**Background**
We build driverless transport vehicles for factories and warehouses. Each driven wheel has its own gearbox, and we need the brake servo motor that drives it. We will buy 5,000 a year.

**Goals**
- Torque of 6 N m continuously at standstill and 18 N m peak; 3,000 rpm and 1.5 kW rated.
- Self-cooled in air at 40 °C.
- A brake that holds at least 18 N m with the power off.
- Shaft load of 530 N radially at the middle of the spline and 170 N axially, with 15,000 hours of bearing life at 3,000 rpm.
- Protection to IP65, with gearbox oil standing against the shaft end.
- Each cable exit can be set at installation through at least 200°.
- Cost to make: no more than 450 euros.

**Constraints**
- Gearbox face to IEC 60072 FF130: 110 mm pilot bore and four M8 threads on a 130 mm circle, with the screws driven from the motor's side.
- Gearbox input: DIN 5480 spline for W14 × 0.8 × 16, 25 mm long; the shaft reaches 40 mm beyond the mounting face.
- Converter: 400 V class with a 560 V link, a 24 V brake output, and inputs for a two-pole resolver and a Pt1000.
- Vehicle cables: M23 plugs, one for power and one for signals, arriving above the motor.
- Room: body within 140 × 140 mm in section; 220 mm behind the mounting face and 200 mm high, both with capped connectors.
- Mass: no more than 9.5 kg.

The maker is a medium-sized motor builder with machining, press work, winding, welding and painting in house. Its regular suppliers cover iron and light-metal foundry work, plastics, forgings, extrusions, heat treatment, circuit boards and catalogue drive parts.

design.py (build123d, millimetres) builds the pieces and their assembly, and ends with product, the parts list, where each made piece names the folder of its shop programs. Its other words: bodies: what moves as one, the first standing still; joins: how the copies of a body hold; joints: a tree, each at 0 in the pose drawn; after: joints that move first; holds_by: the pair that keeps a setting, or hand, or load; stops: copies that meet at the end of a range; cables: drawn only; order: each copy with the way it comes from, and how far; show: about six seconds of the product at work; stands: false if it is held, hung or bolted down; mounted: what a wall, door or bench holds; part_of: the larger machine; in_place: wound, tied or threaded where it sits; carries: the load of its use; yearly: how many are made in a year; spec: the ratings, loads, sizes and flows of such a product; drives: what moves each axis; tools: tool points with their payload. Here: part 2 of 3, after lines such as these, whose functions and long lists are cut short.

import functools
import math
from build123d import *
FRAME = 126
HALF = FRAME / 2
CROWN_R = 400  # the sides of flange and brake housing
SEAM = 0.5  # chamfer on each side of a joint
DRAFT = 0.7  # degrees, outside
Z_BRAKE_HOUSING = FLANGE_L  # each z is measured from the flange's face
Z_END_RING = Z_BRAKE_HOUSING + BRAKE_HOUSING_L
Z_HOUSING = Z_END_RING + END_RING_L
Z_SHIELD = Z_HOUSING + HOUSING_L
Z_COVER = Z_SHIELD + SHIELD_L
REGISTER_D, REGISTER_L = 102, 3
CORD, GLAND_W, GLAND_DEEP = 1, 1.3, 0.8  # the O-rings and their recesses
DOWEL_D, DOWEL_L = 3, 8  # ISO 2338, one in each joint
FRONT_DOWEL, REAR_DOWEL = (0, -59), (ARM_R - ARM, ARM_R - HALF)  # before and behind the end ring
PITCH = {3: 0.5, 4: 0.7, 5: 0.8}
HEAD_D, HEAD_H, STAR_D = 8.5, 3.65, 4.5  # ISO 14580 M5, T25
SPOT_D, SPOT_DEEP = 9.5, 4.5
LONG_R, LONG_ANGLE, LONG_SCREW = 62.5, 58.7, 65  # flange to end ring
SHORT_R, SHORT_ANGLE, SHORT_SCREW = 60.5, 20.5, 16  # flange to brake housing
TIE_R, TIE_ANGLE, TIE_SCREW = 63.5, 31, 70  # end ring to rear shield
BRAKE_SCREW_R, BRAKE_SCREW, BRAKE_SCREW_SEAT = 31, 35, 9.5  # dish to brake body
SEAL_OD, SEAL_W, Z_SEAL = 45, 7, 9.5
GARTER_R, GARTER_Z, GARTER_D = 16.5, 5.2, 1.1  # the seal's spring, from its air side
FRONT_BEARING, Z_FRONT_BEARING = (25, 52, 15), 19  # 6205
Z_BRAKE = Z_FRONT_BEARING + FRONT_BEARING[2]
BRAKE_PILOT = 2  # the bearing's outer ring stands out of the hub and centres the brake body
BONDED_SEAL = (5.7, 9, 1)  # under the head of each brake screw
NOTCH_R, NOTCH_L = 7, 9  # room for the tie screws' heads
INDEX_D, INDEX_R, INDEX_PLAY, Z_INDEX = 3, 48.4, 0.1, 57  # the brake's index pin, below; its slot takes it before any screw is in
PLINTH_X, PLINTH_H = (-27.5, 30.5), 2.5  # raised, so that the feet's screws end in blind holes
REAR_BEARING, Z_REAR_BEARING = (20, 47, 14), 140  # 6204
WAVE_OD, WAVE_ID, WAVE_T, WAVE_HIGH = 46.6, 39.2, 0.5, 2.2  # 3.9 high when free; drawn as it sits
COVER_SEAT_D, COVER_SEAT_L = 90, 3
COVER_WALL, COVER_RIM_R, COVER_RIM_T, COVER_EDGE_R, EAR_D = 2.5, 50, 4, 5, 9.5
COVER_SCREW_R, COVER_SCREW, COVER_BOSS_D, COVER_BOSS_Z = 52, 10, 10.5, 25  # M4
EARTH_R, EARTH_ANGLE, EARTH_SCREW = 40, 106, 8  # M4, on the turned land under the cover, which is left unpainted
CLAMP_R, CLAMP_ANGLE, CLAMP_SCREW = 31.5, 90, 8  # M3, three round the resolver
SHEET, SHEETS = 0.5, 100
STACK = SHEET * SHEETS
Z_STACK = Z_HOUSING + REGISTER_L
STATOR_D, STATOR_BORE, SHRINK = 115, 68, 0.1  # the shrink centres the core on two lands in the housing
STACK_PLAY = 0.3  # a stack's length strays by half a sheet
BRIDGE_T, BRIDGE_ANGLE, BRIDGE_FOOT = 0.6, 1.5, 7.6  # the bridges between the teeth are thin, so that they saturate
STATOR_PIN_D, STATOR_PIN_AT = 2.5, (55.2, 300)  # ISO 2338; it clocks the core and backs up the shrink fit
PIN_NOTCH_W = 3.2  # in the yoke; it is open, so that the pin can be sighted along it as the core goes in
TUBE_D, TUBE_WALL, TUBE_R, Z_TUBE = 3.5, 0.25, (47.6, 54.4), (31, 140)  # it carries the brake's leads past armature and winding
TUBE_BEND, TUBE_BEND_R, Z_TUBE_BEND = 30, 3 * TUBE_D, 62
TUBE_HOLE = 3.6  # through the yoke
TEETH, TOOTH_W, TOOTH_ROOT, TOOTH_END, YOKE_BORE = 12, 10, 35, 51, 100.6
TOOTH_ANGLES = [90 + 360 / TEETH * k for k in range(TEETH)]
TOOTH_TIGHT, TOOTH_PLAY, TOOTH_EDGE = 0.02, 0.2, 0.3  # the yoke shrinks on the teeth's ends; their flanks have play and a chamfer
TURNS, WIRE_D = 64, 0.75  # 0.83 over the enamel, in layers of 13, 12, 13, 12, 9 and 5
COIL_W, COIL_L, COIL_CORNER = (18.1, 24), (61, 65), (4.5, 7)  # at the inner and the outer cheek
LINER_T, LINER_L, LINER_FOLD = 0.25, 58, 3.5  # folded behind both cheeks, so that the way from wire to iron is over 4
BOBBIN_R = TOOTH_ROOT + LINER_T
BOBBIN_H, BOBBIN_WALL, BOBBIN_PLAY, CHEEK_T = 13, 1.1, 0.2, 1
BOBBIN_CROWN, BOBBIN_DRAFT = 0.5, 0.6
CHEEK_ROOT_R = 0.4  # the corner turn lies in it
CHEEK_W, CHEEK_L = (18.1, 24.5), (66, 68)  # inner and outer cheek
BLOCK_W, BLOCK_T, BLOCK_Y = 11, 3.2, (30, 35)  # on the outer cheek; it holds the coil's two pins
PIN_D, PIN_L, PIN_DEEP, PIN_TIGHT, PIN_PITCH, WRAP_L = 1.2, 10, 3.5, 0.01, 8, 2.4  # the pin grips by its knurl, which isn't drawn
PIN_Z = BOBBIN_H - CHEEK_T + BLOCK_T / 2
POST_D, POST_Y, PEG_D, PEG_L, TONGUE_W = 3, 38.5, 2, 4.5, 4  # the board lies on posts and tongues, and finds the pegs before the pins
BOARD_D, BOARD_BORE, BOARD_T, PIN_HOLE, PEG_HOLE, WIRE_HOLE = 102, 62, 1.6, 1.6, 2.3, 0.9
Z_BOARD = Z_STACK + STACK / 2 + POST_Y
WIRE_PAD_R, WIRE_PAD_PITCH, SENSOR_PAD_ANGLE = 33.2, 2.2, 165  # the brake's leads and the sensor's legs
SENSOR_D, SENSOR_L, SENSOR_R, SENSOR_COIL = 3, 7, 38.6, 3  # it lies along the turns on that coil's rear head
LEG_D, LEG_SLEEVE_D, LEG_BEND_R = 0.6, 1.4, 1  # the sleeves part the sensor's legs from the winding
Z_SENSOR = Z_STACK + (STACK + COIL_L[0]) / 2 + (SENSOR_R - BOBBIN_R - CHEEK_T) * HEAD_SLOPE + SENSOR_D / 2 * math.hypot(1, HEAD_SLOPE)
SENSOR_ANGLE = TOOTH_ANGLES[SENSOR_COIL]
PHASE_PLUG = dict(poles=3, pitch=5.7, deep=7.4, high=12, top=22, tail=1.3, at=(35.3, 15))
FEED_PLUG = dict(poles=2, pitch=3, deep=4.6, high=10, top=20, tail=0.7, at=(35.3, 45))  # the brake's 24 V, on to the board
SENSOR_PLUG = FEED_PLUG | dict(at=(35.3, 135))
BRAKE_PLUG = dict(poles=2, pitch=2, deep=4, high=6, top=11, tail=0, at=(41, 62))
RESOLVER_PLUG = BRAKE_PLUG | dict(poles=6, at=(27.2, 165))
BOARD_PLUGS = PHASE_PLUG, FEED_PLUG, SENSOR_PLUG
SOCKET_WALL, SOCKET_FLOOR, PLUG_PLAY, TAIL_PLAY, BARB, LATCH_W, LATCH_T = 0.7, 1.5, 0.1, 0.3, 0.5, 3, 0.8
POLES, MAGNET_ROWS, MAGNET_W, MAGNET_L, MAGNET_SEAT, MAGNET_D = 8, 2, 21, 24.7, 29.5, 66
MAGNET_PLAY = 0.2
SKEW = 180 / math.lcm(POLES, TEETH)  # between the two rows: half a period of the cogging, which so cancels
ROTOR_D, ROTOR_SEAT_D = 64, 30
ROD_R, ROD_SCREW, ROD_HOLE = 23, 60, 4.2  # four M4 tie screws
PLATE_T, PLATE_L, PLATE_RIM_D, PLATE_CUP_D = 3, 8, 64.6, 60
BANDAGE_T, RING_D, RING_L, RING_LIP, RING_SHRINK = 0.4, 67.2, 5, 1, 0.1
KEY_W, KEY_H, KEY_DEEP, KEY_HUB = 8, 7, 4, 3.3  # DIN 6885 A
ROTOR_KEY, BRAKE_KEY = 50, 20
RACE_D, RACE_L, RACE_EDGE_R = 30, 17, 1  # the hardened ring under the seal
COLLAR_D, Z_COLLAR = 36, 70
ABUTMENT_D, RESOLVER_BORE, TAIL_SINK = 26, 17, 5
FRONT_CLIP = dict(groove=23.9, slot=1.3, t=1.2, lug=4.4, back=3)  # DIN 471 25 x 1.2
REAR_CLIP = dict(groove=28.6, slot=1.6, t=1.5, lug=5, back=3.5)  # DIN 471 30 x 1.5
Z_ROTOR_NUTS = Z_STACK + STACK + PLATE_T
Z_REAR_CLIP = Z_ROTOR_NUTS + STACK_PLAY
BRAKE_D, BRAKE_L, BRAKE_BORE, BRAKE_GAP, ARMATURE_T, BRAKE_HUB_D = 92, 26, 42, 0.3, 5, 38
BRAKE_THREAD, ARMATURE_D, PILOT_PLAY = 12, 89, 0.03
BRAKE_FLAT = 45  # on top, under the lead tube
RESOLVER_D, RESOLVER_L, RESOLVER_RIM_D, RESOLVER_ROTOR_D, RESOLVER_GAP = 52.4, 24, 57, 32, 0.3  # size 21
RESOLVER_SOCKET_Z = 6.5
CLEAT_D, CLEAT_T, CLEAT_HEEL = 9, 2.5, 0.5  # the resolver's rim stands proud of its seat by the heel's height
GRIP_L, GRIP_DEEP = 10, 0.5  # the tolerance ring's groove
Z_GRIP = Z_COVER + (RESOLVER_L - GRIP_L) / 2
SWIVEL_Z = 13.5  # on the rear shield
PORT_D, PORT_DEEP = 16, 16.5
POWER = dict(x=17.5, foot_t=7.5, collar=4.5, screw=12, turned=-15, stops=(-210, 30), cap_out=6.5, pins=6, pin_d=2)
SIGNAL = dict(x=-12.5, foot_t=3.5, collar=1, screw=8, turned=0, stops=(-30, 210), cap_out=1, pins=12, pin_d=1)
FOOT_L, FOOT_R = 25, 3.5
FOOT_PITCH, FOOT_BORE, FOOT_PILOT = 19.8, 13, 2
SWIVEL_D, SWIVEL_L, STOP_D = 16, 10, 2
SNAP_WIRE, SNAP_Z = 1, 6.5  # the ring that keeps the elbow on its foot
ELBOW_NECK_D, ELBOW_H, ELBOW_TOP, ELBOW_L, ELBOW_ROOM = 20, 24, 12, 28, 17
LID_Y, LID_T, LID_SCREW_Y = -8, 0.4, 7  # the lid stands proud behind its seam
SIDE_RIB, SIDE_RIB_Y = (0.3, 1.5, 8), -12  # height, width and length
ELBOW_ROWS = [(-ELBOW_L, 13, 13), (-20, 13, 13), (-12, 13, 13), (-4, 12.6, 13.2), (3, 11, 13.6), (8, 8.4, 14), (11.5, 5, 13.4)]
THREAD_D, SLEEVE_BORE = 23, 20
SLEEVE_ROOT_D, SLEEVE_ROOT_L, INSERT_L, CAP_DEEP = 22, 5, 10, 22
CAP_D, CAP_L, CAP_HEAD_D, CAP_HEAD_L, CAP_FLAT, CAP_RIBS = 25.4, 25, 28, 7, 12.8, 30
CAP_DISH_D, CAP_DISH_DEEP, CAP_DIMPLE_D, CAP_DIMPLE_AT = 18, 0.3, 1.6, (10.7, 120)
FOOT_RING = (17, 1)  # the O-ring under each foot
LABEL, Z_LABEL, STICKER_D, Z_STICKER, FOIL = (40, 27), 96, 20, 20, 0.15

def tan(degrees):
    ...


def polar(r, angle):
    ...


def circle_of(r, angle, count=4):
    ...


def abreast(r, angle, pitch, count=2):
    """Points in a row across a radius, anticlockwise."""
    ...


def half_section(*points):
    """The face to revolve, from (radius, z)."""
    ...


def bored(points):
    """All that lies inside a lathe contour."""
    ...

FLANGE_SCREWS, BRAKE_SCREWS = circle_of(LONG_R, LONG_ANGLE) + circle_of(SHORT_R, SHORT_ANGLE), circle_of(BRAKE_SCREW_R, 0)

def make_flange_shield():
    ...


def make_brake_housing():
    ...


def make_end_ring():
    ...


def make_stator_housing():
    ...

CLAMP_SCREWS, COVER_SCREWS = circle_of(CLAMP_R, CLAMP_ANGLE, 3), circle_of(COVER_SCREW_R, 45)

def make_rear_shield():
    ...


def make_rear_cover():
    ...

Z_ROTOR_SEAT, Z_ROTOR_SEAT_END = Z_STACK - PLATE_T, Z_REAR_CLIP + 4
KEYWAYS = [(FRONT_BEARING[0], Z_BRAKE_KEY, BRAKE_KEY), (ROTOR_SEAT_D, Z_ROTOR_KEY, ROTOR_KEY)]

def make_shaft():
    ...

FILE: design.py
# ================================================================ stator
def star_outline():
    """Corners of the star: the teeth and the thin bridges between them."""
    bridge = [polar(STATOR_BORE / 2 + BRIDGE_T, 180 / TEETH + side * BRIDGE_ANGLE) for side in (-1, 1)]
    end = TOOTH_END + TOOTH_TIGHT
    flank = [(end, TOOTH_W / 2 - TOOTH_EDGE), (end - TOOTH_EDGE, TOOTH_W / 2), (TOOTH_ROOT, TOOTH_W / 2), (TOOTH_ROOT, BRIDGE_FOOT)]
    tooth = [(x, -y) for x, y in flank[::-1]] + flank + bridge
    return [tuple(Vector(p).rotate(Axis.Z, a))[:2] for a in TOOTH_ANGLES for p in tooth]


def make_star_sheet():
    with BuildPart() as sheet:
        with BuildSketch():
            Polygon(*star_outline(), align=None)
            Circle(STATOR_BORE / 2, mode=Mode.SUBTRACT)
        extrude(amount=SHEET)
    return sheet.part


def make_yoke_sheet():
    with BuildPart() as sheet:
        with BuildSketch():
            Circle((STATOR_D + SHRINK) / 2)
            Circle(YOKE_BORE / 2, mode=Mode.SUBTRACT)
            with PolarLocations(TOOTH_END, TEETH):  # seats for the teeth's ends
                Rectangle(TOOTH_W, TOOTH_W + TOOTH_PLAY, align=(Align.MAX, Align.CENTER), mode=Mode.SUBTRACT)
            SlotCenterPoint(polar(STATOR_D / 2, STATOR_PIN_AT[1]), polar(*STATOR_PIN_AT), PIN_NOTCH_W, mode=Mode.SUBTRACT)
            with Locations((0, TUBE_R[1])):
                Circle(TUBE_HOLE / 2, mode=Mode.SUBTRACT)
        extrude(amount=SHEET)
    return sheet.part


BOBBIN_HOLE = TOOTH_W + BOBBIN_PLAY, STACK + BOBBIN_PLAY + 2 * STACK_PLAY


def bobbin_tube():
    """Its ends are crowned, for the wire and for the mould's slides."""
    x, y = TOOTH_W / 2 + BOBBIN_WALL, STACK / 2 + STACK_PLAY + BOBBIN_WALL + 0.3
    with BuildSketch() as section:
        with BuildLine():
            ends = [ThreePointArc((-x, side * y), (0, side * (y + BOBBIN_CROWN)), (x, side * y)) for side in (1, -1)]
            Line(ends[0] @ 0, ends[1] @ 0)
            Line(ends[0] @ 1, ends[1] @ 1)
        make_face()
        fillet(section.vertices(), 1.5)
    return section.sketch


def round_tube(builder):
    """The edges in which the tube meets the cheeks."""
    outline = bobbin_tube().wire()
    return [edge for edge in builder.edges() - builder.edges().filter_by(Axis.Z) if outline.distance_to(tuple(edge @ 0.5)[:2]) < 0.01]


def bobbin_window(reach):
    """The room between the cheeks, which opens to both sides by the slides' draft."""
    low, high, opens = CHEEK_T, BOBBIN_H - CHEEK_T, reach * tan(BOBBIN_DRAFT)
    with BuildPart() as window:
        with BuildSketch(Plane.XZ):
            Polygon((0, low), (reach, low - opens), (reach, high + opens), (0, high), (-reach, high + opens), (-reach, low - opens), align=None)
        extrude(amount=CHEEK_L[1], both=True)
    return window.part


def across_pins(y):
    """The plane across the bobbin's pins; it faces the board, and its origin lies on the peg's axis."""
    return Plane((0, y, PIN_Z), x_dir=(1, 0, 0), z_dir=(0, 1, 0))


def make_bobbin():
    """z runs out along the tooth, y to the motor's rear."""
    with BuildPart() as bobbin:
        for width, length, z in zip(CHEEK_W, CHEEK_L, (0, BOBBIN_H - CHEEK_T)):
            with BuildSketch(Plane.XY.offset(z)):
                RectangleRounded(width, length, 4)
            extrude(amount=CHEEK_T)
        Box(TONGUE_W, POST_Y, CHEEK_T, align=(Align.CENTER, Align.MIN, Align.MIN))
        with Locations((0, BLOCK_Y[0], PIN_Z)):
            Box(BLOCK_W, BLOCK_Y[1] - BLOCK_Y[0], BLOCK_T, align=(Align.CENTER, Align.MIN, Align.CENTER))
        add(bobbin_window(CHEEK_W[1]), mode=Mode.SUBTRACT)
        extrude(bobbin_tube(), amount=BOBBIN_H, dir=(0, 0, 1))
        fillet(round_tube(bobbin), CHEEK_ROOT_R)
        with BuildSketch():
            Rectangle(*BOBBIN_HOLE)
        extrude(amount=BOBBIN_H, taper=-BOBBIN_DRAFT, mode=Mode.SUBTRACT)
        with BuildSketch(Plane.XY.offset(PIN_Z)):  # post and peg
            tip = POST_Y + PEG_L
            Polygon((0, BLOCK_Y[1]), (POST_D / 2, BLOCK_Y[1]), (POST_D / 2 - 0.05, POST_Y), (PEG_D / 2, POST_Y), (PEG_D / 2 - 0.05, tip - 1), (PEG_D / 4, tip), (0, tip), align=None)
        revolve(axis=Axis((0, 0, PIN_Z), (0, 1, 0)))
        with BuildSketch(across_pins(BLOCK_Y[1])):
            with GridLocations(PIN_PITCH, 0, 2, 1):
                Circle((PIN_D - PIN_TIGHT) / 2)
        extrude(amount=-PIN_DEEP, mode=Mode.SUBTRACT)
    return bobbin.part


def make_coil():
    """The turns fill the slot's wedge, and the wire's start and end are wrapped round the pins; single turns aren't drawn."""
    wrap_y, under = BLOCK_Y[1] + 0.3, BOBBIN_H - CHEEK_T - WIRE_D
    with BuildPart() as coil:
        for width, length, corner, z in zip(COIL_W, COIL_L, COIL_CORNER, (CHEEK_T, BOBBIN_H - CHEEK_T)):
            with BuildSketch(Plane.XY.offset(z)):
                RectangleRounded(width, length, corner)
        loft()
        extrude(bobbin_tube(), amount=BOBBIN_H, dir=(0, 0, 1), mode=Mode.SUBTRACT)
        fillet(round_tube(coil), CHEEK_ROOT_R)
        for x in -PIN_PITCH / 2, PIN_PITCH / 2:
            with BuildLine() as way_out:
                FilletPolyline((x, BLOCK_Y[0], under), (x, wrap_y + WIRE_D, under), (x, wrap_y + WIRE_D, PIN_Z - (PIN_D + WIRE_D) / 2), radius=WIRE_D)
            with BuildSketch(way_out.wire() ^ 0):
                Circle(WIRE_D / 2)
            sweep()
        with BuildSketch(across_pins(wrap_y)):
            with GridLocations(PIN_PITCH, 0, 2, 1):
                Circle(PIN_D / 2 + WIRE_D)
                Circle(PIN_D / 2, mode=Mode.SUBTRACT)
        extrude(amount=WRAP_L)
    return coil.part


def make_slot_liner():
    """A channel over the coil's flank on +x, in the bobbin's frame."""
    inner, outer = CHEEK_W[0] / 2, CHEEK_W[1] / 2
    inside = [(inner - LINER_FOLD, 0), (inner, 0), (inner, CHEEK_T), (outer, BOBBIN_H - CHEEK_T), (outer, BOBBIN_H), (outer - LINER_FOLD, BOBBIN_H)]
    steps = (0, -1), (1, -1), (1, 0), (1, 0), (1, 1), (0, 1)
    outside = [(x + a * LINER_T, z + b * LINER_T) for (x, z), (a, b) in zip(inside, steps)]
    with BuildPart() as liner:
        extrude(half_section(*outside, *inside[::-1]), amount=LINER_L / 2, both=True)
    return liner.part


TUBE_SLANT = (TUBE_R[1] - TUBE_R[0]) / tan(TUBE_BEND)
TUBE_CORNERS = [(0, TUBE_R[0], Z_TUBE[0]), (0, TUBE_R[0], Z_TUBE_BEND), (0, TUBE_R[1], Z_TUBE_BEND + TUBE_SLANT), (0, TUBE_R[1], Z_TUBE[1])]


def make_lead_tube():
    with BuildPart() as lead_tube:
        with BuildLine():
            FilletPolyline(*TUBE_CORNERS, radius=TUBE_BEND_R)
        with BuildSketch(Plane(TUBE_CORNERS[0])):
            Circle(TUBE_D / 2)
            Circle(TUBE_D / 2 - TUBE_WALL, mode=Mode.SUBTRACT)
        sweep()
    return lead_tube.part


def contacts(plug):
    return abreast(*plug["at"], plug["pitch"], plug["poles"])


COIL_PADS, PEGS = [abreast(BOBBIN_R + PIN_Z, a, PIN_PITCH) for a in TOOTH_ANGLES], circle_of(BOBBIN_R + PIN_Z, 0, TEETH)
BRAKE_PADS, SENSOR_PADS = abreast(WIRE_PAD_R, 90, WIRE_PAD_PITCH), abreast(WIRE_PAD_R, SENSOR_PAD_ANGLE, WIRE_PAD_PITCH)


def make_link_board():
    with BuildPart() as board:
        with BuildSketch():
            Circle(BOARD_D / 2)
            holes = [(BOARD_BORE, [(0, 0)]), (PIN_HOLE, sum(COIL_PADS, [])), (PEG_HOLE, PEGS), (WIRE_HOLE, BRAKE_PADS + SENSOR_PADS)]
            for d, points in holes + [(plug["tail"] + TAIL_PLAY, contacts(plug)) for plug in BOARD_PLUGS]:
                with Locations(*points):
                    Circle(d / 2, mode=Mode.SUBTRACT)
        extrude(amount=BOARD_T)
    return board.part


def make_sensor():
    """x points away from the motor's axis, y along the turns; the legs rise beside the coil, and are bent inward, clear of the phases' tracks."""
    knee, end = Z_BOARD - 1.2 - Z_SENSOR, Z_BOARD + BOARD_T + 1 - Z_SENSOR
    with BuildPart() as sensor:
        Cylinder(SENSOR_D / 2, SENSOR_L, rotation=(90, 0, 0))
        fillet(sensor.edges().sort_by(Axis.Y)[-1], 1)
        for x, pad in zip((SENSOR_D / 4, -SENSOR_D / 4), SENSOR_PADS):
            inward, y, _ = Vector(pad).rotate(Axis.Z, -SENSOR_ANGLE) - Vector(SENSOR_R, 0)
            corners = [(x, -SENSOR_L / 2, 0), (x, y, 0), (x, y, knee)]
            for d, last in (LEG_D, [(inward, y, knee), (inward, y, end)]), (LEG_SLEEVE_D, [(inward + 2 * LEG_BEND_R, y, knee)]):
                with BuildLine():
                    FilletPolyline(*corners, *last, radius=LEG_BEND_R)
                with BuildSketch(Plane(corners[0], z_dir=(0, -1, 0))):
                    Circle(d / 2)
                sweep()
    return sensor.part


# ================================================================ rotor
def make_rotor_sheet():
    """Its seats are turned against the keyway, so that the core's rear half, which is stacked face down, is skewed against the front half."""
    with BuildPart() as sheet:
        with BuildSketch():
            Circle(ROTOR_D / 2)
            with PolarLocations(MAGNET_SEAT, POLES, SKEW / 2):  # a flat seat for each magnet
                Rectangle(MAGNET_W, MAGNET_W + MAGNET_PLAY, align=(Align.MIN, Align.CENTER), mode=Mode.SUBTRACT)
            Circle(ROTOR_SEAT_D / 2, mode=Mode.SUBTRACT)
            Rectangle(ROTOR_SEAT_D / 2 + KEY_HUB, KEY_W, align=(Align.MIN, Align.CENTER), mode=Mode.SUBTRACT)
            with PolarLocations(ROD_R, 4, 45):
                Circle(ROD_HOLE / 2, mode=Mode.SUBTRACT)
        extrude(amount=SHEET)
    return sheet.part


def make_magnet():
    with BuildPart() as magnet:
        with BuildSketch():
            Circle(MAGNET_D / 2)
            with Locations((MAGNET_SEAT, 0)):
                Rectangle(MAGNET_W, MAGNET_W, align=(Align.MIN, Align.CENTER), mode=Mode.INTERSECT)
        extrude(amount=MAGNET_L)
    return magnet.part


PLATE_BORE_R = (ROTOR_SEAT_D + 0.08) / 2
PLATE_OUTSIDE = [(PLATE_RIM_D / 2 - 0.3, PLATE_L), (PLATE_RIM_D / 2, PLATE_L - 0.3), (PLATE_RIM_D / 2, PLATE_T), (MAGNET_D / 2, 1), (MAGNET_D / 2, 0)]
PLATE_INSIDE = [(PLATE_CUP_D / 2, PLATE_L), (PLATE_CUP_D / 2, PLATE_T), (PLATE_BORE_R + 0.3, PLATE_T), (PLATE_BORE_R, PLATE_T - 0.3), (PLATE_BORE_R, 0)]


def make_end_plate():
    """z = 0 lies against the core; the cup takes the balancing putty."""
    with BuildPart() as plate:
        revolve(half_section(*PLATE_OUTSIDE[::-1], *PLATE_INSIDE), Axis.Z)
        Box(ROTOR_SEAT_D / 2 + KEY_HUB, KEY_W, 2 * PLATE_L, align=(Align.MIN, Align.CENTER, Align.CENTER), mode=Mode.SUBTRACT)
        with PolarLocations(ROD_R, 4, 45):
            Hole(ROD_HOLE / 2)
    return plate.part


def make_bandage():
    """z = 0 is the middle of the core."""
    inside = [(r, STACK / 2 + z) for r, z in PLATE_OUTSIDE[2:4]]
    half = [(PLATE_RIM_D / 2, STACK / 2 + PLATE_L - 1), *inside]
    line = half + [(r, -z) for r, z in half[::-1]]
    with BuildPart() as bandage:
        revolve(half_section(*line, *[(r + BANDAGE_T, z) for r, z in line[::-1]]), Axis.Z)
    return bandage.part


RING_BORE = PLATE_RIM_D + 2 * BANDAGE_T - RING_SHRINK
RING_OUTSIDE = [(RING_D / 2 - 0.2, 0), (RING_D / 2, 0.2), (RING_D / 2, RING_L + RING_LIP)]
RING_INSIDE = [(RING_BORE / 2 + 0.3, 0), (RING_BORE / 2, 0.6), (RING_BORE / 2, RING_L), (PLATE_CUP_D / 2, RING_L), (PLATE_CUP_D / 2, RING_L + RING_LIP)]


def make_bandage_ring():
    with BuildPart() as ring:
        revolve(half_section(*RING_OUTSIDE, *RING_INSIDE[::-1]), Axis.Z)
    return ring.part


# ================================================================ bought parts
BALL_D = 7.94  # in both bearings


def tube(bore, outside, length, edge=0):
    with BuildPart() as part:
        Cylinder(outside / 2, length, align=(Align.CENTER, Align.CENTER, Align.MIN))
        if bore:
            Hole(bore / 2)
        if edge:
            chamfer(part.edges().filter_by(GeomType.CIRCLE), edge)
    return part.part


def make_bearing_inner(bore, outside, width):
    with BuildPart() as ring:
        add(tube(bore, bore + 8.6, width, 0.3))
        with Locations((0, 0, width / 2)):
            Torus((bore + outside) / 4, BALL_D / 2 + 0.03, mode=Mode.SUBTRACT)
    return ring.part


def make_bearing_outer(bore, outside, width):
    """With its seals and its row of balls, which is drawn as one ring."""
    with BuildPart() as ring:
        add(tube(bore + 9.2, outside, width, 0.3))
        with Locations((0, 0, width / 2)):
            Torus((bore + outside) / 4, BALL_D / 2)
        for z in 0, width:  # the seals lie a little below the faces
            with Locations((0, 0, z)):
                Cylinder(outside / 2 - 3.8, 1, mode=Mode.SUBTRACT)
    return ring.part


def make_star_screw(length):
    """ISO 14580 M5, hexalobular socket. Those over 50 long are motor screws with that head, and all are drawn without their thread."""
    with BuildPart() as screw:
        Cylinder(HEAD_D / 2, HEAD_H, align=(Align.CENTER, Align.CENTER, Align.MIN))
        fillet(screw.edges().sort_by(Axis.Z)[-1], 0.7)
        Cylinder(5 / 2, length, align=(Align.CENTER, Align.CENTER, Align.MAX))
        chamfer(screw.edges().sort_by(Axis.Z)[0], 0.6)
        with BuildSketch(Plane.XY.offset(HEAD_H)):
            Circle(STAR_D / 2)
            with PolarLocations(0.56 * STAR_D, 6):
                Circle(0.2 * STAR_D, mode=Mode.SUBTRACT)
        extrude(amount=-2, mode=Mode.SUBTRACT)
    return screw.part


def make_cap_screw(d, length):
    """ISO 4762."""
    head, key = {3: (5.5, 2.5), 4: (7, 3)}[d]
    with BuildPart() as screw:
        Cylinder(head / 2, d, align=(Align.CENTER, Align.CENTER, Align.MIN))
        chamfer(screw.edges().sort_by(Axis.Z)[-1], d / 11)
        Cylinder(d / 2, length, align=(Align.CENTER, Align.CENTER, Align.MAX))
        chamfer(screw.edges().sort_by(Axis.Z)[0], 0.12 * d)
        with BuildSketch(Plane.XY.offset(d)):
            RegularPolygon(key / 2, 6, major_radius=False)
        extrude(amount=-0.55 * d, mode=Mode.SUBTRACT)
    return screw.part


def make_nut():
    """ISO 4032 M4."""
    with BuildPart() as nut:
        with BuildSketch():
            RegularPolygon(7 / 2, 6, major_radius=False)
        extrude(amount=3.2)
        revolve(half_section((2, 0), (3.5, 0), (4.1, 0.45), (4.1, 2.75), (3.5, 3.2), (2, 3.2)), Axis.Z, mode=Mode.INTERSECT)
    return nut.part


def make_o_ring(bore, cord=CORD):
    """Drawn as it lies stretched, but with its cord still round and not squeezed, in its recess from z = 0."""
    with BuildPart() as ring:
        with BuildSketch(Plane.XZ):
            with Locations((bore / 2 + 0.6 * cord, GLAND_DEEP / 2)):
                Circle(cord / 2)
        revolve(axis=Axis.Z)
    return ring.part


def make_seal_race():
    with BuildPart() as race:
        add(tube(FRONT_BEARING[0], RACE_D, RACE_L))
        chamfer(race.edges().filter_by(GeomType.CIRCLE).group_by(SortBy.RADIUS)[0], 0.3)
        fillet(race.edges().filter_by(GeomType.CIRCLE).group_by(SortBy.RADIUS)[-1], RACE_EDGE_R)
    return race.part


def make_garter_spring():
    """Its coils are drawn as one ring."""
    with BuildPart() as spring:
        with Locations((0, 0, GARTER_Z)):
            Torus(GARTER_R, GARTER_D / 2)
    return spring.part


def make_shaft_seal():
    """DIN 3760 AS; the air side lies on z = 0, and the spring's side faces the gear's oil."""
    out = (SEAL_OD - RACE_D) / 2
    case = [(out - 0.5, 0), (out, 0.7), (out, SEAL_W - 0.7), (out - 0.5, SEAL_W), (out - 1.8, SEAL_W), (out - 2.1, SEAL_W - 0.4), (out - 2.1, 2)]
    lips = [(2.2, 2), (1.8, 2.9), (1.7, 4.4), (1.3, 6), (0.8, 6.3), (0, 5), (1, 2.4), (1.2, 1.3), (0, 0.7), (0, 0.3), (1.5, 0)]
    with BuildPart() as seal:
        with BuildSketch(Plane.XZ):
            Polygon(*[(RACE_D / 2 + a, z) for a, z in case + lips], align=None)
            with Locations((GARTER_R, GARTER_Z)):
                Circle(GARTER_D / 2, mode=Mode.SUBTRACT)
        revolve(axis=Axis.Z)
    return seal.part


def make_circlip(groove, slot, t, lug, back, gap=4.2, wide=4, hole=2):
    inner, across = groove / 2, (gap + wide) / 2
    with BuildPart() as ring:
        with BuildSketch() as flat:
            with Locations((0, 0.2 * back)):
                Circle(inner + 0.8 * back)
            with Locations((-across, -0.6 * inner), (across, -0.6 * inner)):
                Rectangle(wide, inner + lug, align=(Align.CENTER, Align.MAX))
            Circle(inner + lug, mode=Mode.INTERSECT)
            Circle(inner, mode=Mode.SUBTRACT)
            Rectangle(gap, inner + 2 * lug, align=(Align.CENTER, Align.MAX), mode=Mode.SUBTRACT)
            fillet(flat.vertices(), 0.15 * back)
            down = math.sqrt((inner + lug - hole) ** 2 - across**2)
            with Locations((-across, -down), (across, -down)):
                Circle(hole / 2, mode=Mode.SUBTRACT)
        extrude(amount=t)
    return ring.part


def make_key(length):
    with BuildPart() as key:
        with BuildSketch():
            SlotOverall(length, KEY_W)
        extrude(amount=KEY_H)
        chamfer(key.faces().sort_by(Axis.Z)[0].edges() + key.faces().sort_by(Axis.Z)[-1].edges(), 0.3)
    return key.part


def make_wave_spring():
    wave = (WAVE_HIGH - WAVE_T) / 2
    edges = [Edge.make_spline([(*polar(d / 2, a), wave + wave * math.cos(math.radians(3 * a))) for a in range(0, 360, 10)], periodic=True) for d in (WAVE_ID, WAVE_OD)]
    with BuildPart() as spring:
        extrude(Face.make_surface_from_curves(*edges), amount=WAVE_T, dir=(0, 0, 1))
    return spring.part


def make_brake_body():
    """Yoke, magnets and coil; z = 0 lies on the bearing's outer ring, which its recess fits."""
    pilot = (FRONT_BEARING[1] + PILOT_PLAY) / 2
    with BuildPart() as body:
        with Locations((0, 0, -BRAKE_PILOT)):
            add(tube(BRAKE_BORE, BRAKE_D, BRAKE_PILOT + BRAKE_L, 0.5))
            with PolarLocations(BRAKE_SCREW_R, 4):
                Cylinder(5 / 2, BRAKE_PILOT + BRAKE_THREAD, align=(Align.CENTER, Align.CENTER, Align.MIN), mode=Mode.SUBTRACT)
        revolve(bored([(pilot + 0.3, -BRAKE_PILOT), (pilot, 0.3 - BRAKE_PILOT), (pilot, 0), (22.5, 0), (22.5, 1)]), Axis.Z, mode=Mode.SUBTRACT)
        revolve(half_section((30, BRAKE_L - 2), (40, BRAKE_L - 2), (40, BRAKE_L), (30, BRAKE_L)), Axis.Z, mode=Mode.SUBTRACT)  # the coil lies between the two poles
        split(bisect_by=Plane.XZ.offset(-BRAKE_FLAT))
        with BuildSketch(Plane.XZ.offset(INDEX_R)):  # the index pin
            with Locations((0, Z_INDEX - Z_BRAKE)):
                Circle(INDEX_D / 2)
        extrude(amount=-INDEX_D)
    return body.part


def make_brake_armature():
    """Hub, flat spring and armature, riveted. It is drawn released, and in one piece; without current the magnets draw it across the gap."""
    face, end = BRAKE_L + BRAKE_GAP, Z_COLLAR - Z_BRAKE
    back = face + ARMATURE_T
    with BuildPart() as armature:
        revolve(half_section((12.5, 0.5), (13, 0), (16, 0), (16, 2), (BRAKE_HUB_D / 2, 4), (BRAKE_HUB_D / 2, back + 0.7), (26, back + 0.7), (26, back), (22, back), (22, face),
                             (ARMATURE_D / 2, face), (ARMATURE_D / 2, back), (34, back), (34, back + 0.7), (36, back + 0.7), (36, end), (13, end), (12.5, end - 0.5)), Axis.Z)
        with Locations((0, 0, 6)):
            Box(FRONT_BEARING[0] / 2 + KEY_HUB, KEY_W, end, align=(Align.MIN, Align.CENTER, Align.MIN), mode=Mode.SUBTRACT)
    return armature.part


def make_resolver_stator():
    with BuildPart() as stator:
        add(tube(RESOLVER_ROTOR_D + 2 * RESOLVER_GAP, RESOLVER_D, RESOLVER_L, 0.4))
        add(tube(RESOLVER_D - 2, RESOLVER_RIM_D, COVER_SEAT_L + CLEAT_HEEL, 0.2))
        r, angle = RESOLVER_PLUG["at"]
        with BuildSketch(Plane.XY.offset(RESOLVER_SOCKET_Z)):  # the flat for its socket
            with PolarLocations(r, 1, angle):
                Rectangle(RESOLVER_PLUG["deep"], RESOLVER_D)
        extrude(amount=RESOLVER_L, mode=Mode.SUBTRACT)
    return stator.part


def plug_section(plug, inset=0):
    """The outline of socket and plug; inside the socket's wall one corner is cut off as a key."""
    with BuildSketch() as section:
        Rectangle(plug["poles"] * plug["pitch"] + 2 - 2 * inset, plug["deep"] - 2 * inset)
        if inset:
            chamfer(section.vertices().sort_by_distance((-FRAME, -FRAME))[0], 0.8)
    return section.sketch


def make_socket(plug):
    """z = 0 is its base, and the barb lies on +y. The contacts inside aren't drawn."""
    side, mouth_z = plug["deep"] / 2, plug["high"]
    with BuildPart() as socket:
        extrude(plug_section(plug), amount=mouth_z)
        extrude(Pos(0, 0, SOCKET_FLOOR) * plug_section(plug, SOCKET_WALL), amount=mouth_z, mode=Mode.SUBTRACT)
        with BuildSketch(Plane.YZ):
            Polygon((side, mouth_z - 2.5), (side + BARB, mouth_z - 2.5), (side + BARB, mouth_z - 2), (side, mouth_z - 0.5), align=None)
        extrude(amount=LATCH_W / 2, both=True)
        if plug["tail"]:
            with GridLocations(plug["pitch"], 0, plug["poles"], 1):
                Cylinder(plug["tail"] / 2, BOARD_T + 1, align=(Align.CENTER, Align.CENTER, Align.MAX))
    return socket.part


def make_plug(plug):
    """In its socket's frame, with the latch hooked under the barb."""
    side, hook, top = plug["deep"] / 2, plug["high"] - 2.5, plug["top"]
    arm = side + BARB + PLUG_PLAY
    with BuildPart() as body:
        extrude(Pos(0, 0, SOCKET_FLOOR) * plug_section(plug, SOCKET_WALL + PLUG_PLAY), amount=top - SOCKET_FLOOR)
        chamfer(body.faces().sort_by(Axis.Z)[0].edges(), 0.3)
        extrude(Pos(0, 0, plug["high"]) * plug_section(plug), amount=top - plug["high"])
        with BuildSketch(Plane.YZ):
            Polygon((side, top), (side, top - 1), (arm, top - 1), (arm, hook), (side, hook), (side, hook - 0.5), (arm, hook - 1.5), (arm + LATCH_T, hook - 1.5), (arm + LATCH_T, top), align=None)
        extrude(amount=LATCH_W / 2, both=True)
    return body.part


def make_cleat():
    """A synchro clamp: the heel, on +x, stands on the shield, and the nose bears on the resolver's rim."""
    with BuildPart() as cleat:
        add(tube(3.2, CLEAT_D, CLEAT_HEEL + CLEAT_T))
        with Locations((CLEAT_D / 4, 0, 0)):
            Box(CLEAT_D, CLEAT_D, CLEAT_HEEL, align=(Align.MAX, Align.CENTER, Align.MIN), mode=Mode.SUBTRACT)
    return cleat.part


def make_tolerance_ring():
    root = RESOLVER_BORE / 2 - GRIP_DEEP
    with BuildPart() as ring:
        add(tube(2 * root, 2 * root + 0.4, GRIP_L - 0.2))
        with BuildSketch(Plane.XY.offset(1)):  # the waves
            with PolarLocations(root + 0.1, 18, 10):
                Rectangle(GRIP_DEEP - 0.1, 1, align=(Align.MIN, Align.CENTER))
        extrude(amount=GRIP_L - 2.2)
        Box(RESOLVER_BORE, 1, 3 * GRIP_L, align=(Align.MIN, Align.CENTER, Align.CENTER), mode=Mode.SUBTRACT)
    return ring.part


LUG_T, LUG_L, LUG_TUBE, LOCK_WASHER_T = 1.6, 14, 4.2, 0.9
STRAP_W, STRAP_T, LEAD_D, THIN_LEAD_D = 2.5, 0.8, 2, 1.1
POWER_LOOM, SIGNAL_LOOM = (-4.4, -2.8, -1.6, 0, 2.1, 4.2), (1.1, -0.5, -1.7)  # the leads rise side by side through the ports


def make_earth_lug():
    with BuildPart() as lug:
        with BuildSketch():
            Circle(4)
            Rectangle(8, LUG_TUBE, align=(Align.MIN, Align.CENTER))
            Circle(4.3 / 2, mode=Mode.SUBTRACT)
        extrude(amount=LUG_T)
        with BuildSketch(Plane.YZ.offset(LUG_L)):
            with Locations((0, LUG_TUBE / 2)):
                Circle(LUG_TUBE / 2)
                Circle(1.3, mode=Mode.SUBTRACT)
        extrude(amount=-7)
    return lug.part


def make_cable_tie(loom):
    """Drawn tight round the leads, which lie at those places along x."""
    width = max(loom) - min(loom) + LEAD_D
    with BuildPart() as tie:
        with BuildSketch():
            with Locations(((max(loom) + min(loom)) / 2, 0)):
                SlotOverall(width + 2 * STRAP_T, LEAD_D + 2 * STRAP_T)
                Rectangle(3.5, LEAD_D / 2 + 2.4, align=(Align.CENTER, Align.MIN))  # the lock
                SlotOverall(width, LEAD_D, mode=Mode.SUBTRACT)
        extrude(amount=STRAP_W)
    return tie.part

def make_foot(connector):
    """The fixed part of an angled receptacle; z = 0 lies on the rear shield."""
    top = connector["foot_t"] + connector["collar"]
    with BuildPart() as foot:
        with BuildSketch():
            RectangleRounded(FOOT_L, FOOT_L, FOOT_R)
        extrude(amount=connector["foot_t"])
        fillet(foot.faces().sort_by(Axis.Z)[-1].edges(), 0.4)
        revolve(bored([(PORT_D / 2 - 0.4, -FOOT_PILOT), (PORT_D / 2 - 0.1, 0.3 - FOOT_PILOT), (PORT_D / 2 - 0.1, 1), (ELBOW_NECK_D / 2 + 0.7, 1), (ELBOW_NECK_D / 2 + 0.7, top),
                       (SWIVEL_D / 2, top), (SWIVEL_D / 2, top + SWIVEL_L - 1), (SWIVEL_D / 2 - 0.6, top + SWIVEL_L)]), Axis.Z)
        with Locations((0, -SWIVEL_D / 2, top)):  # the swivel's stop
            Cylinder(STOP_D / 2, 3, align=(Align.CENTER, Align.CENTER, Align.MIN))
        with Locations((0, 0, top + SNAP_Z)):
            Torus(SWIVEL_D / 2, SNAP_WIRE / 2, mode=Mode.SUBTRACT)
        Hole(FOOT_BORE / 2)
        add(tube(FOOT_RING[0], FOOT_RING[0] + 2 * GLAND_W, GLAND_DEEP), mode=Mode.SUBTRACT)
        with GridLocations(FOOT_PITCH, FOOT_PITCH, 2, 2):
            Hole(3.2 / 2)
    return foot.part


def make_elbow(connector):
    """The swivelling part; z = 0 lies on the foot, and the plug comes from -y."""
    top, lid = ELBOW_H + ELBOW_TOP, ELBOW_H + ELBOW_TOP + LID_T
    with BuildPart() as elbow:
        for y, a, b in ELBOW_ROWS:
            with BuildSketch(Plane((0, y, ELBOW_H), x_dir=(1, 0, 0), z_dir=(0, -1, 0))):
                Ellipse(a, b + 0.001)
        loft()
        chamfer(elbow.faces().sort_by(Axis.Y)[0].edges(), 0.6)
        split(bisect_by=Plane.XY.offset(lid), keep=Keep.BOTTOM)
        with BuildSketch(Plane.XY.offset(top)):  # the flat in front of the lid
            with Locations((0, LID_Y)):
                Rectangle(ELBOW_L, ELBOW_L, align=(Align.CENTER, Align.MAX))
        extrude(amount=LID_T, mode=Mode.SUBTRACT)
        Cylinder(ELBOW_NECK_D / 2, ELBOW_H, align=(Align.CENTER, Align.CENTER, Align.MIN))
        with BuildSketch(Plane.XY.offset(ELBOW_H)):  # a short rib on each side
            with Locations((0, SIDE_RIB_Y)):
                RectangleRounded(2 * (ELBOW_ROWS[0][1] + SIDE_RIB[0]), SIDE_RIB[1], 0.4)
        extrude(amount=SIDE_RIB[2] / 2, both=True)
        with Locations((0, LID_SCREW_Y, lid)):  # the boss round the lid's screw
            Cylinder(3.4, 2 * LID_T)
        with BuildSketch(Plane.XY.offset(lid + LID_T)):  # that screw, the lid's round pad and the keying mark
            with Locations((0, LID_SCREW_Y)):
                Circle(2.9)
                Circle(2.4, mode=Mode.SUBTRACT)
                RegularPolygon(1.4, 6)
            with Locations((0, -4)):
                Circle(2.8)
                Circle(2.3, mode=Mode.SUBTRACT)
            with Locations((0, -22)):
                Rectangle(3, 1)
        extrude(amount=-1.4, mode=Mode.SUBTRACT)
        revolve(bored([(SWIVEL_D / 2 + 0.05, 0), (SWIVEL_D / 2 + 0.05, SWIVEL_L + 0.2), (FOOT_BORE / 2 + 0.5, SWIVEL_L + 0.2), (FOOT_BORE / 2 + 0.5, ELBOW_H + 5)]), Axis.Z, mode=Mode.SUBTRACT)
        with BuildSketch(Plane.XZ):
            with Locations((0, ELBOW_H)):
                Circle(ELBOW_ROOM / 2)
        extrude(amount=ELBOW_L, mode=Mode.SUBTRACT)
        with BuildSketch(Plane.XZ.offset(ELBOW_L)):
            with Locations((0, ELBOW_H)):
                Circle(SLEEVE_ROOT_D / 2)
        extrude(amount=-SLEEVE_ROOT_L, mode=Mode.SUBTRACT)
        with Locations((0, 0, SNAP_Z)):  # the snap ring opens into this groove
            Cylinder(SWIVEL_D / 2 + SNAP_WIRE + 0.05, SNAP_WIRE + 0.04, mode=Mode.SUBTRACT)
        with BuildSketch():  # the track of the stop
            with BuildLine():
                way = CenterArc((0, 0), SWIVEL_D / 2, -90 - connector["stops"][1], connector["stops"][1] - connector["stops"][0], mode=Mode.PRIVATE)
            SlotArc(way, STOP_D + 0.04)
        extrude(amount=3.2, mode=Mode.SUBTRACT)
    return elbow.part


def make_snap_ring():
    with BuildPart() as ring:
        with BuildSketch(Plane.XZ):
            with Locations((SWIVEL_D / 2, SNAP_Z)):
                Circle(SNAP_WIRE / 2)
        revolve(axis=Axis.Z, revolution_arc=340)
    return ring.part


def make_sleeve(connector):
    """The receptacle's threaded mouth, M23 x 1; the cap's floor seats on its end."""
    with BuildPart() as sleeve:
        add(tube(SLEEVE_BORE, THREAD_D, connector["cap_out"] + CAP_DEEP, 0.3))
        with Locations((0, 0, -SLEEVE_ROOT_L)):
            add(tube(SLEEVE_BORE, SLEEVE_ROOT_D, SLEEVE_ROOT_L + 1))
        revolve(half_section((THREAD_D / 2 - 0.6, 3.5), (THREAD_D / 2, 3.2), (THREAD_D / 2, 5), (THREAD_D / 2 - 0.6, 4.7)), Axis.Z, mode=Mode.SUBTRACT)
    return sleeve.part


def make_insert(connector):
    with BuildPart() as insert:
        with Locations((0, 0, -SLEEVE_ROOT_L)):
            add(tube(0, SLEEVE_BORE, SLEEVE_ROOT_L + INSERT_L))
        with BuildSketch(Plane.XY.offset(INSERT_L)):
            with PolarLocations(6.2, min(connector["pins"], 9)):
                Circle(connector["pin_d"] / 2)
            if connector["pins"] > 9:
                with PolarLocations(2.4, connector["pins"] - 9):
                    Circle(connector["pin_d"] / 2)
        extrude(amount=9)
        with Locations((0, SLEEVE_BORE / 2 - 1, INSERT_L)):  # the key
            Box(2, 1.6, 10, align=(Align.CENTER, Align.CENTER, Align.MIN))
    return insert.part


def make_dust_cap():
    with BuildPart() as cap:
        with BuildSketch(Plane.XY.offset(CAP_L - CAP_HEAD_L)):
            Circle(CAP_HEAD_D / 2)
            with PolarLocations(CAP_HEAD_D / 2 + 0.2, CAP_RIBS):
                Circle(0.7, mode=Mode.SUBTRACT)
            with PolarLocations(CAP_FLAT, 3):
                Rectangle(4, CAP_HEAD_D, align=(Align.MIN, Align.CENTER), mode=Mode.SUBTRACT)
        extrude(amount=CAP_HEAD_L)
        revolve(bored([(CAP_HEAD_D / 2 + 1, 0), (CAP_HEAD_D / 2 + 1, CAP_L - 2.6), (CAP_HEAD_D / 2 - 1.6, CAP_L)]), Axis.Z, mode=Mode.INTERSECT)
        Cylinder(CAP_D / 2, CAP_L - CAP_HEAD_L, align=(Align.CENTER, Align.CENTER, Align.MIN))
        Cylinder(THREAD_D / 2, CAP_DEEP, align=(Align.CENTER, Align.CENTER, Align.MIN), mode=Mode.SUBTRACT)
        with BuildSketch(Plane.XY.offset(CAP_L)):  # the dish in its face, and a dimple beside one flat
            Circle(CAP_DISH_D / 2)
            with Locations(polar(*CAP_DIMPLE_AT)):
                Circle(CAP_DIMPLE_D / 2)
        extrude(amount=-CAP_DISH_DEEP, mode=Mode.SUBTRACT)
    return cap.part


def make_label():
    with BuildPart() as label:
        with BuildSketch():
            RectangleRounded(*LABEL, 1)
        extrude(amount=FOIL)
    return label.part


def make_sticker():
    """It lies on the brake housing's crown."""
    with BuildPart() as sticker:
        with BuildSketch(Plane.XZ):
            with Locations((0, -CROWN_R)):
                Circle(CROWN_R + FOIL)
                Circle(CROWN_R, mode=Mode.SUBTRACT)
        extrude(amount=STICKER_D, both=True)
        Cylinder(STICKER_D / 2, 4, mode=Mode.INTERSECT)
    return sticker.part


# ================================================================ places
MOTOR = Location(Plane((0, 0, HALF), x_dir=(-1, 0, 0), z_dir=(0, 1, 0)))
FLIP = Rot(180, 0, 0)


def at(z, xy=(0, 0)):
    return MOTOR * Pos(*xy, z)


def on_tooth(angle):
    return at(Z_STACK + STACK / 2) * Rot(0, 0, angle) * Location(Plane((BOBBIN_R, 0, 0), x_dir=(0, 1, 0), z_dir=(1, 0, 0)))


def pin_places(angle):
    return [on_tooth(angle) * Location(across_pins(BLOCK_Y[1] - PIN_DEEP)) * Pos(x, 0, 0) for x in (-PIN_PITCH / 2, PIN_PITCH / 2)]


def plug_place(plug, z):
    r, angle = plug["at"]
    return at(z) * Rot(0, 0, angle - 90) * Pos(0, r, 0)


def in_core(k):
    """The rotor's sheets; those of the rear half lie face down."""
    return at(Z_STACK + k * SHEET) if k < SHEETS / 2 else at(Z_STACK + (k + 1) * SHEET) * FLIP


def on_core(row, pole):
    z = Z_STACK + STACK / MAGNET_ROWS * (row + 0.5) - MAGNET_L / 2
    return at(z) * Rot(0, 0, magnet_angle(row, pole))


def magnet_angle(row, pole):
    return 360 / POLES * pole + SKEW * (0.5 - row)


def in_keyway(d, z, length):
    return MOTOR * Location(Plane((d / 2 - KEY_DEEP, 0, z), x_dir=(0, 0, 1), z_dir=(1, 0, 0)))


def on_top(z, rear):
    """On the drafted top of the housing whose rear face lies at that z."""
    return Pos(0, z, FRAME - (rear - SEAM - z) * tan(DRAFT)) * Rot(DRAFT, 0, 0)


def foot_place(connector):
    return Pos(-connector["x"], Z_SHIELD + SWIVEL_Z, FRAME + PLINTH_H)


def elbow_place(connector):
    return foot_place(connector) * Pos(0, 0, connector["foot_t"] + connector["collar"]) * Rot(0, 0, connector["turned"])


def mouth_place(connector):
    return elbow_place(connector) * Pos(0, -ELBOW_L, ELBOW_H) * Rot(90, 0, 0)


def loom_place(connector):
    return foot_place(connector) * Pos(0, 0, -FOOT_PILOT - 0.5) * Rot(0, 180, 0)


def foot_screws(connector):
    return [foot_place(connector) * Pos(*p, connector["foot_t"]) for p in circle_of(FOOT_PITCH / math.sqrt(2), 45)]


Z_LAND, Z_SOCKETS, Z_BRAKE_FACE, Z_RESOLVER_SOCKET = Z_COVER + COVER_SEAT_L, Z_BOARD + BOARD_T, Z_BRAKE - BRAKE_PILOT, Z_COVER + RESOLVER_SOCKET_Z
EARTH, SEAL = at(Z_LAND, polar(EARTH_R, EARTH_ANGLE)), at(Z_SEAL + SEAL_W) * FLIP
ON_BRAKE, ON_RESOLVER = plug_place(BRAKE_PLUG, Z_BRAKE_FACE) * Rot(0, 180, 0), plug_place(RESOLVER_PLUG, Z_RESOLVER_SOCKET)
DOWELS = (Z_BRAKE_HOUSING, FRONT_DOWEL), (Z_END_RING, FRONT_DOWEL), (Z_HOUSING, REAR_DOWEL), (Z_SHIELD, REAR_DOWEL)

if __name__ == "__main__":
    star_sheet, yoke_sheet, rotor_sheet, magnet, bobbin, coil = make_star_sheet(), make_yoke_sheet(), make_rotor_sheet(), make_magnet(), make_bobbin(), make_coil()
    end_plate, bandage_ring, dust_cap, nut, snap_ring = make_end_plate(), make_bandage_ring(), make_dust_cap(), make_nut(), make_snap_ring()
    long_screw, short_screw, tie_screw, brake_screw = (make_star_screw(n) for n in (LONG_SCREW, SHORT_SCREW, TIE_SCREW, BRAKE_SCREW))
    rod_screw, cover_screw, clamp_screw = make_cap_screw(4, ROD_SCREW), make_cap_screw(4, COVER_SCREW), make_cap_screw(3, CLAMP_SCREW)
    power_screw, signal_screw = make_cap_screw(3, POWER["screw"]), make_cap_screw(3, SIGNAL["screw"])
    dowel, cleat, bonded_seal = tube(0, DOWEL_D, DOWEL_L, 0.3), make_cleat(), tube(*BONDED_SEAL)
    slot_liner, coil_pin, pair_socket, pair_plug = make_slot_liner(), tube(0, PIN_D, PIN_L, 0.3), make_socket(FEED_PLUG), make_plug(FEED_PLUG)
    front_ring, stator_ring, foot_ring = make_o_ring(REGISTER_D), make_o_ring(STATOR_D), make_o_ring(FOOT_RING[0])
    assembly = Compound(children=[
        at(0) * make_flange_shield(),  # Flange shield-1
        at(Z_BRAKE_HOUSING) * make_brake_housing(),  # Brake housing-1
        at(Z_END_RING) * make_end_ring(),  # End ring-1
        at(Z_HOUSING) * make_stator_housing(),  # Stator housing-1
        at(Z_SHIELD) * make_rear_shield(),  # Rear shield-1
        at(Z_COVER) * make_rear_cover(),  # Rear cover-1
        *[at(SPOT_DEEP, p) * FLIP * long_screw for p in circle_of(LONG_R, LONG_ANGLE)],  # Long flange screw
        *[at(SPOT_DEEP, p) * FLIP * short_screw for p in circle_of(SHORT_R, SHORT_ANGLE)],  # Short flange screw
        *[at(Z_END_RING + NOTCH_L, p) * FLIP * tie_screw for p in circle_of(TIE_R, TIE_ANGLE)],  # Tie screw
        *[at(BRAKE_SCREW_SEAT, p) * FLIP * brake_screw for p in BRAKE_SCREWS],  # Brake screw
        *[at(BRAKE_SCREW_SEAT, p) * bonded_seal for p in BRAKE_SCREWS],  # Bonded seal
        *[at(Z_COVER + COVER_RIM_T, p) * cover_screw for p in COVER_SCREWS],  # Cover screw
        *[at(z - DOWEL_L / 2, p) * dowel for z, p in DOWELS],  # Dowel
        *[at(z) * front_ring for z in (Z_BRAKE_HOUSING, Z_END_RING - GLAND_DEEP)],  # Front O-ring
        *[at(z) * stator_ring for z in (Z_HOUSING, Z_SHIELD)],  # Stator O-ring
        at(Z_COVER) * make_o_ring(COVER_SEAT_D),  # Cover O-ring-1
        *[at(Z_STACK + k * SHEET) * star_sheet for k in range(SHEETS)],  # Star sheet
        *[at(Z_STACK + k * SHEET) * yoke_sheet for k in range(SHEETS)],  # Yoke sheet
        *[on_tooth(a) * bobbin for a in TOOTH_ANGLES],  # Bobbin
        *[on_tooth(a) * coil for a in TOOTH_ANGLES],  # Coil
        *[place * coil_pin for a in TOOTH_ANGLES for place in pin_places(a)],  # Coil pin
        *[on_tooth(a) * Rot(0, 0, turn) * slot_liner for a in TOOTH_ANGLES for turn in (0, 180)],  # Slot liner
        at(0) * make_lead_tube(),  # Lead tube-1
        at(Z_STACK - DOWEL_L / 2, polar(*STATOR_PIN_AT)) * tube(0, STATOR_PIN_D, DOWEL_L, 0.2),  # Stator pin-1
        at(Z_BOARD) * make_link_board(),  # Link board-1
        at(Z_SENSOR, polar(SENSOR_R, SENSOR_ANGLE)) * Rot(0, 0, SENSOR_ANGLE) * make_sensor(),  # Temperature sensor-1
        plug_place(PHASE_PLUG, Z_SOCKETS) * make_socket(PHASE_PLUG),  # Phase socket-1
        plug_place(PHASE_PLUG, Z_SOCKETS) * make_plug(PHASE_PLUG),  # Phase plug-1
        *[plug_place(plug, Z_SOCKETS) * pair_socket for plug in (FEED_PLUG, SENSOR_PLUG)],  # Pair socket
        *[plug_place(plug, Z_SOCKETS) * pair_plug for plug in (FEED_PLUG, SENSOR_PLUG)],  # Pair plug
        at(0) * make_shaft(),  # Shaft-1
        in_keyway(*KEYWAYS[0]) * make_key(BRAKE_KEY),  # Brake key-1
        in_keyway(*KEYWAYS[1]) * make_key(ROTOR_KEY),  # Rotor key-1
        *[in_core(k) * rotor_sheet for k in range(SHEETS)],  # Rotor sheet
        *[on_core(row, k) * magnet for row in range(MAGNET_ROWS) for k in range(POLES)],  # Magnet
        at(Z_STACK) * FLIP * end_plate,  # End plate-1
        at(Z_STACK + STACK) * end_plate,  # End plate-2
        *[at(Z_ROTOR_SEAT, p) * FLIP * rod_screw for p in circle_of(ROD_R, 45)],  # Rotor screw
        *[at(Z_ROTOR_NUTS, p) * nut for p in circle_of(ROD_R, 45)],  # Rotor nut
        at(Z_STACK + STACK / 2) * make_bandage(),  # Bandage-1
        at(Z_STACK - PLATE_L + RING_L) * FLIP * bandage_ring,  # Bandage ring-1
        at(Z_STACK + STACK + PLATE_L - RING_L) * bandage_ring,  # Bandage ring-2
        at(Z_FRONT_BEARING - FRONT_CLIP["t"]) * make_circlip(**FRONT_CLIP),  # Bearing circlip-1
        at(Z_REAR_CLIP) * make_circlip(**REAR_CLIP),  # Rotor circlip-1
        at(0) * make_seal_race(),  # Seal race-1
        SEAL * make_shaft_seal(),  # Shaft seal-1
        SEAL * make_garter_spring(),  # Garter spring-1
        at(Z_FRONT_BEARING) * make_bearing_inner(*FRONT_BEARING),  # Front bearing inner-1
        at(Z_FRONT_BEARING) * make_bearing_outer(*FRONT_BEARING),  # Front bearing outer-1
        at(Z_REAR_BEARING) * make_bearing_inner(*REAR_BEARING),  # Rear bearing inner-1
        at(Z_REAR_BEARING) * make_bearing_outer(*REAR_BEARING),  # Rear bearing outer-1
        at(Z_REAR_BEARING + REAR_BEARING[2]) * make_wave_spring(),  # Wave spring-1
        at(Z_BRAKE) * make_brake_body(),  # Brake body-1
        at(Z_BRAKE) * make_brake_armature(),  # Brake armature-1
        ON_BRAKE * make_socket(BRAKE_PLUG),  # Brake socket-1
        ON_BRAKE * make_plug(BRAKE_PLUG),  # Brake plug-1
        at(Z_COVER) * make_resolver_stator(),  # Resolver stator-1
        at(Z_COVER) * tube(RESOLVER_BORE, RESOLVER_ROTOR_D, RESOLVER_L, 0.3),  # Resolver rotor-1
        ON_RESOLVER * make_socket(RESOLVER_PLUG),  # Resolver socket-1
        ON_RESOLVER * make_plug(RESOLVER_PLUG),  # Resolver plug-1
        at(Z_GRIP + 0.1) * make_tolerance_ring(),  # Tolerance ring-1
        *[at(Z_LAND, p) * Rot(0, 0, CLAMP_ANGLE + 120 * k) * cleat for k, p in enumerate(CLAMP_SCREWS)],  # Resolver cleat
        *[at(Z_LAND + CLEAT_HEEL + CLEAT_T, p) * clamp_screw for p in CLAMP_SCREWS],  # Resolver screw
        EARTH * make_earth_lug(),  # Earth lug-1
        EARTH * Pos(0, 0, LUG_T) * tube(4.1, 7.6, LOCK_WASHER_T),  # Earth washer-1
        EARTH * Pos(0, 0, LUG_T + LOCK_WASHER_T) * make_cap_screw(4, EARTH_SCREW),  # Earth screw-1
        foot_place(POWER) * make_foot(POWER),  # Power foot-1
        elbow_place(POWER) * make_elbow(POWER),  # Power elbow-1
        elbow_place(POWER) * snap_ring,  # Power snap ring-1
        mouth_place(POWER) * make_sleeve(POWER),  # Power sleeve-1
        mouth_place(POWER) * make_insert(POWER),  # Power insert-1
        foot_place(SIGNAL) * make_foot(SIGNAL),  # Signal foot-1
        elbow_place(SIGNAL) * make_elbow(SIGNAL),  # Signal elbow-1
        elbow_place(SIGNAL) * snap_ring,  # Signal snap ring-1
        mouth_place(SIGNAL) * make_sleeve(SIGNAL),  # Signal sleeve-1
        mouth_place(SIGNAL) * make_insert(SIGNAL),  # Signal insert-1
        loom_place(POWER) * make_cable_tie(POWER_LOOM),  # Power cable tie-1
        loom_place(SIGNAL) * make_cable_tie(SIGNAL_LOOM),  # Signal cable tie-1
        *[foot_place(c) * foot_ring for c in (POWER, SIGNAL)],  # Foot O-ring
        *[place * power_screw for place in foot_screws(POWER)],  # Power foot screw
        *[place * signal_screw for place in foot_screws(SIGNAL)],  # Signal foot screw
        mouth_place(POWER) * Pos(0, 0, POWER["cap_out"]) * Rot(0, 0, -10) * dust_cap,  # Dust cap-1
        mouth_place(SIGNAL) * Pos(0, 0, SIGNAL["cap_out"]) * dust_cap,  # Dust cap-2
        on_top(Z_LABEL, Z_SHIELD) * make_label(),  # Rating label-1
        on_top(Z_STICKER, Z_END_RING) * make_sticker(),  # Sticker-1
    ])


# ================================================================ product
def copies(name, count):
    return [f"{name}-{k + 1}" for k in range(count)]


def made(folder, material, finish):
    return {"folder": folder, "material": material, "finish": finish}


def bought(name, material, finish, grams, **more):
    return {"bought": name, "material": material, "finish": finish, "grams": grams, **more}


def thread(male, d, pitch, start, end):
    return {"male": male, "d": d, "pitch": pitch, "from": list(start), "to": list(end)}


def star_screw(length):
    return bought(f"ISO14580 M5x{length} hexalobular screw, 8.8", "bolt steel 23MnB4", "zinc steel", round(1.5 + 0.13 * length, 1), threads=[thread(True, 5, PITCH[5], (0, 0, 0), (0, 0, -length))])


def o_ring(bore):
    return bought(f"O-ring {bore} x {CORD}, FKM", "rubber FKM", "black rubber", round(bore / 220, 2))


def receptacle(name, connector, kind, foot_grams):
    return {f"{name} foot": bought(kind, "zinc", BLACK, foot_grams), f"{name} elbow": bought(kind, "zinc", BLACK, 62),
            f"{name} snap ring": bought(kind, "spring steel", "bright steel", 0.3, flexible=True),
            f"{name} sleeve": bought(kind, "brass", "nickel", 23, threads=[thread(True, THREAD_D, 1, (0, 0, 0), (0, 0, connector["cap_out"] + CAP_DEEP))]),
            f"{name} insert": bought(kind, "PA6-GF30 V0 with gold-plated pins", "black plastic", 8)}


def world(x, y, z):
    return [-x, z, HALF + y]


def way(x, y, z):
    return [-x, z, y]


def wire(d, colour, corners, last_on="frame"):
    """Straight between its corners, and bent round each; its last straight may lie on another body."""
    ways = [(b - a).normalized() for a, b in zip(corners, corners[1:])]
    marks = [(corners[0], ways[0])]
    for corner, before, after in zip(corners[1:], ways, ways[1:]):
        reach = BEND * d * tan(before.get_angle(after) / 2)
        marks += [(corner - before * reach, before), (corner + after * reach, after)]
    marks.append((corners[-1], ways[-1]))
    return {"d": d, "finish": f"{colour} plastic", "through": [[last_on if k >= len(marks) - 3 else "frame", list(p), list(w)] for k, (p, w) in enumerate(marks)]}


def lead(d, colour, points, connector, k):
    """The k-th of a connector's leads: from points under the cover through a window, round the board's edge and up the port to its contact."""
    across = (POWER_LOOM if connector is POWER else SIGNAL_LOOM)[k]
    x, z = connector["x"] + across, Z_SHIELD + SWIVEL_Z
    behind, beside = (math.sqrt(r**2 - x**2) for r in LOOM_R)
    end = (mouth_place(connector) * Pos(-across, 2 - 4 * (k % 2), -SLEEVE_ROOT_L)).position
    level = Z_LOOM[0] if d == LEAD_D else Z_LOOM[1]
    corners = [Vector(world(*p)) for p in (*points, (*points[-1][:2], level), (x, behind, level), (x, beside, z))]
    cable = wire(d, colour, [*corners, Vector(-x, z, end.Z), end], "power elbow" if connector is POWER else "signal elbow")
    cable["through"].insert(-3, ["frame", [-x, z, loom_place(connector).position.Z - STRAP_W / 2], UP])  # in the cable tie
    return cable


def arch(plug, pole, base, z, down):
    """From a plug's back (a sleeve leaves its middle) out to z, and across to where the lead goes down through its window."""
    start = contacts(plug)[pole] if pole is not None else polar(*plug["at"])
    return [(*start, base + plug["top"]), (*start, z), (*polar(*down), z)]


def brake_lead(k, colour):
    """From the board through the lead tube, to the plug on the brake."""
    x, pole = (0.5 - k) * (THIN_LEAD_D + 0.2), contacts(BRAKE_PLUG)[1 - k]
    back, front = Z_SOCKETS + 4.5, Z_BRAKE_FACE - BRAKE_PLUG["top"] - 4 - 1.5 * k
    points = [(*BRAKE_PADS[k], Z_SOCKETS), (*BRAKE_PADS[k], back), (x, TUBE_R[1], back), *[(x, y, z) for _, y, z in TUBE_CORNERS[2:0:-1]],
              (x, TUBE_R[0], front), (*pole, front), (*pole, Z_BRAKE_FACE - BRAKE_PLUG["top"])]
    return wire(THIN_LEAD_D, colour, [Vector(world(*p)) for p in points])


def pole_group(k):
    """A bobbin is pinned, wound on a spindle and lined before it goes on its tooth."""
    return {"group": f"pole {k + 1}", "steps": [{"put": [BOBBINS[k]]}, put(COIL_PINS[2 * k:2 * k + 2], REAR, 8), {"put": [COILS[k]], "in_place": "wound"},
                                                put(LINERS[2 * k:2 * k + 2], FRONT, 65)]}


def put(names, side, travel):
    return {"put": [names] if isinstance(names, str) else names, "from": side, "travel": travel}


def stacked(names):
    return [{"put": names[:1]}, *[put(name, REAR, 5) for name in names[1:]]]


def chain(names, how):
    return [[a, b, how] for a, b in zip(names, names[1:])]


def in_housing(start, end, how):
    """The joins of the yoke's sheets that lie in that stretch of the housing's bore."""
    first, last = (int((z - REGISTER_L) / SHEET) for z in (start, end))
    return [[sheet, "Stator housing-1", how] for sheet in YOKES[first:last]]


BLACK = "#1b1b1d paint"
FRONT, REAR, UP = [0, -1, 0], [0, 1, 0], [0, 0, 1]
STARS, YOKES, ROTOR_SHEETS = copies("Star sheet", SHEETS), copies("Yoke sheet", SHEETS), copies("Rotor sheet", SHEETS)
BOBBINS, COILS, MAGNETS = copies("Bobbin", TEETH), copies("Coil", TEETH), copies("Magnet", POLES * MAGNET_ROWS)
COIL_PINS, LINERS = copies("Coil pin", 2 * TEETH), copies("Slot liner", 2 * TEETH)
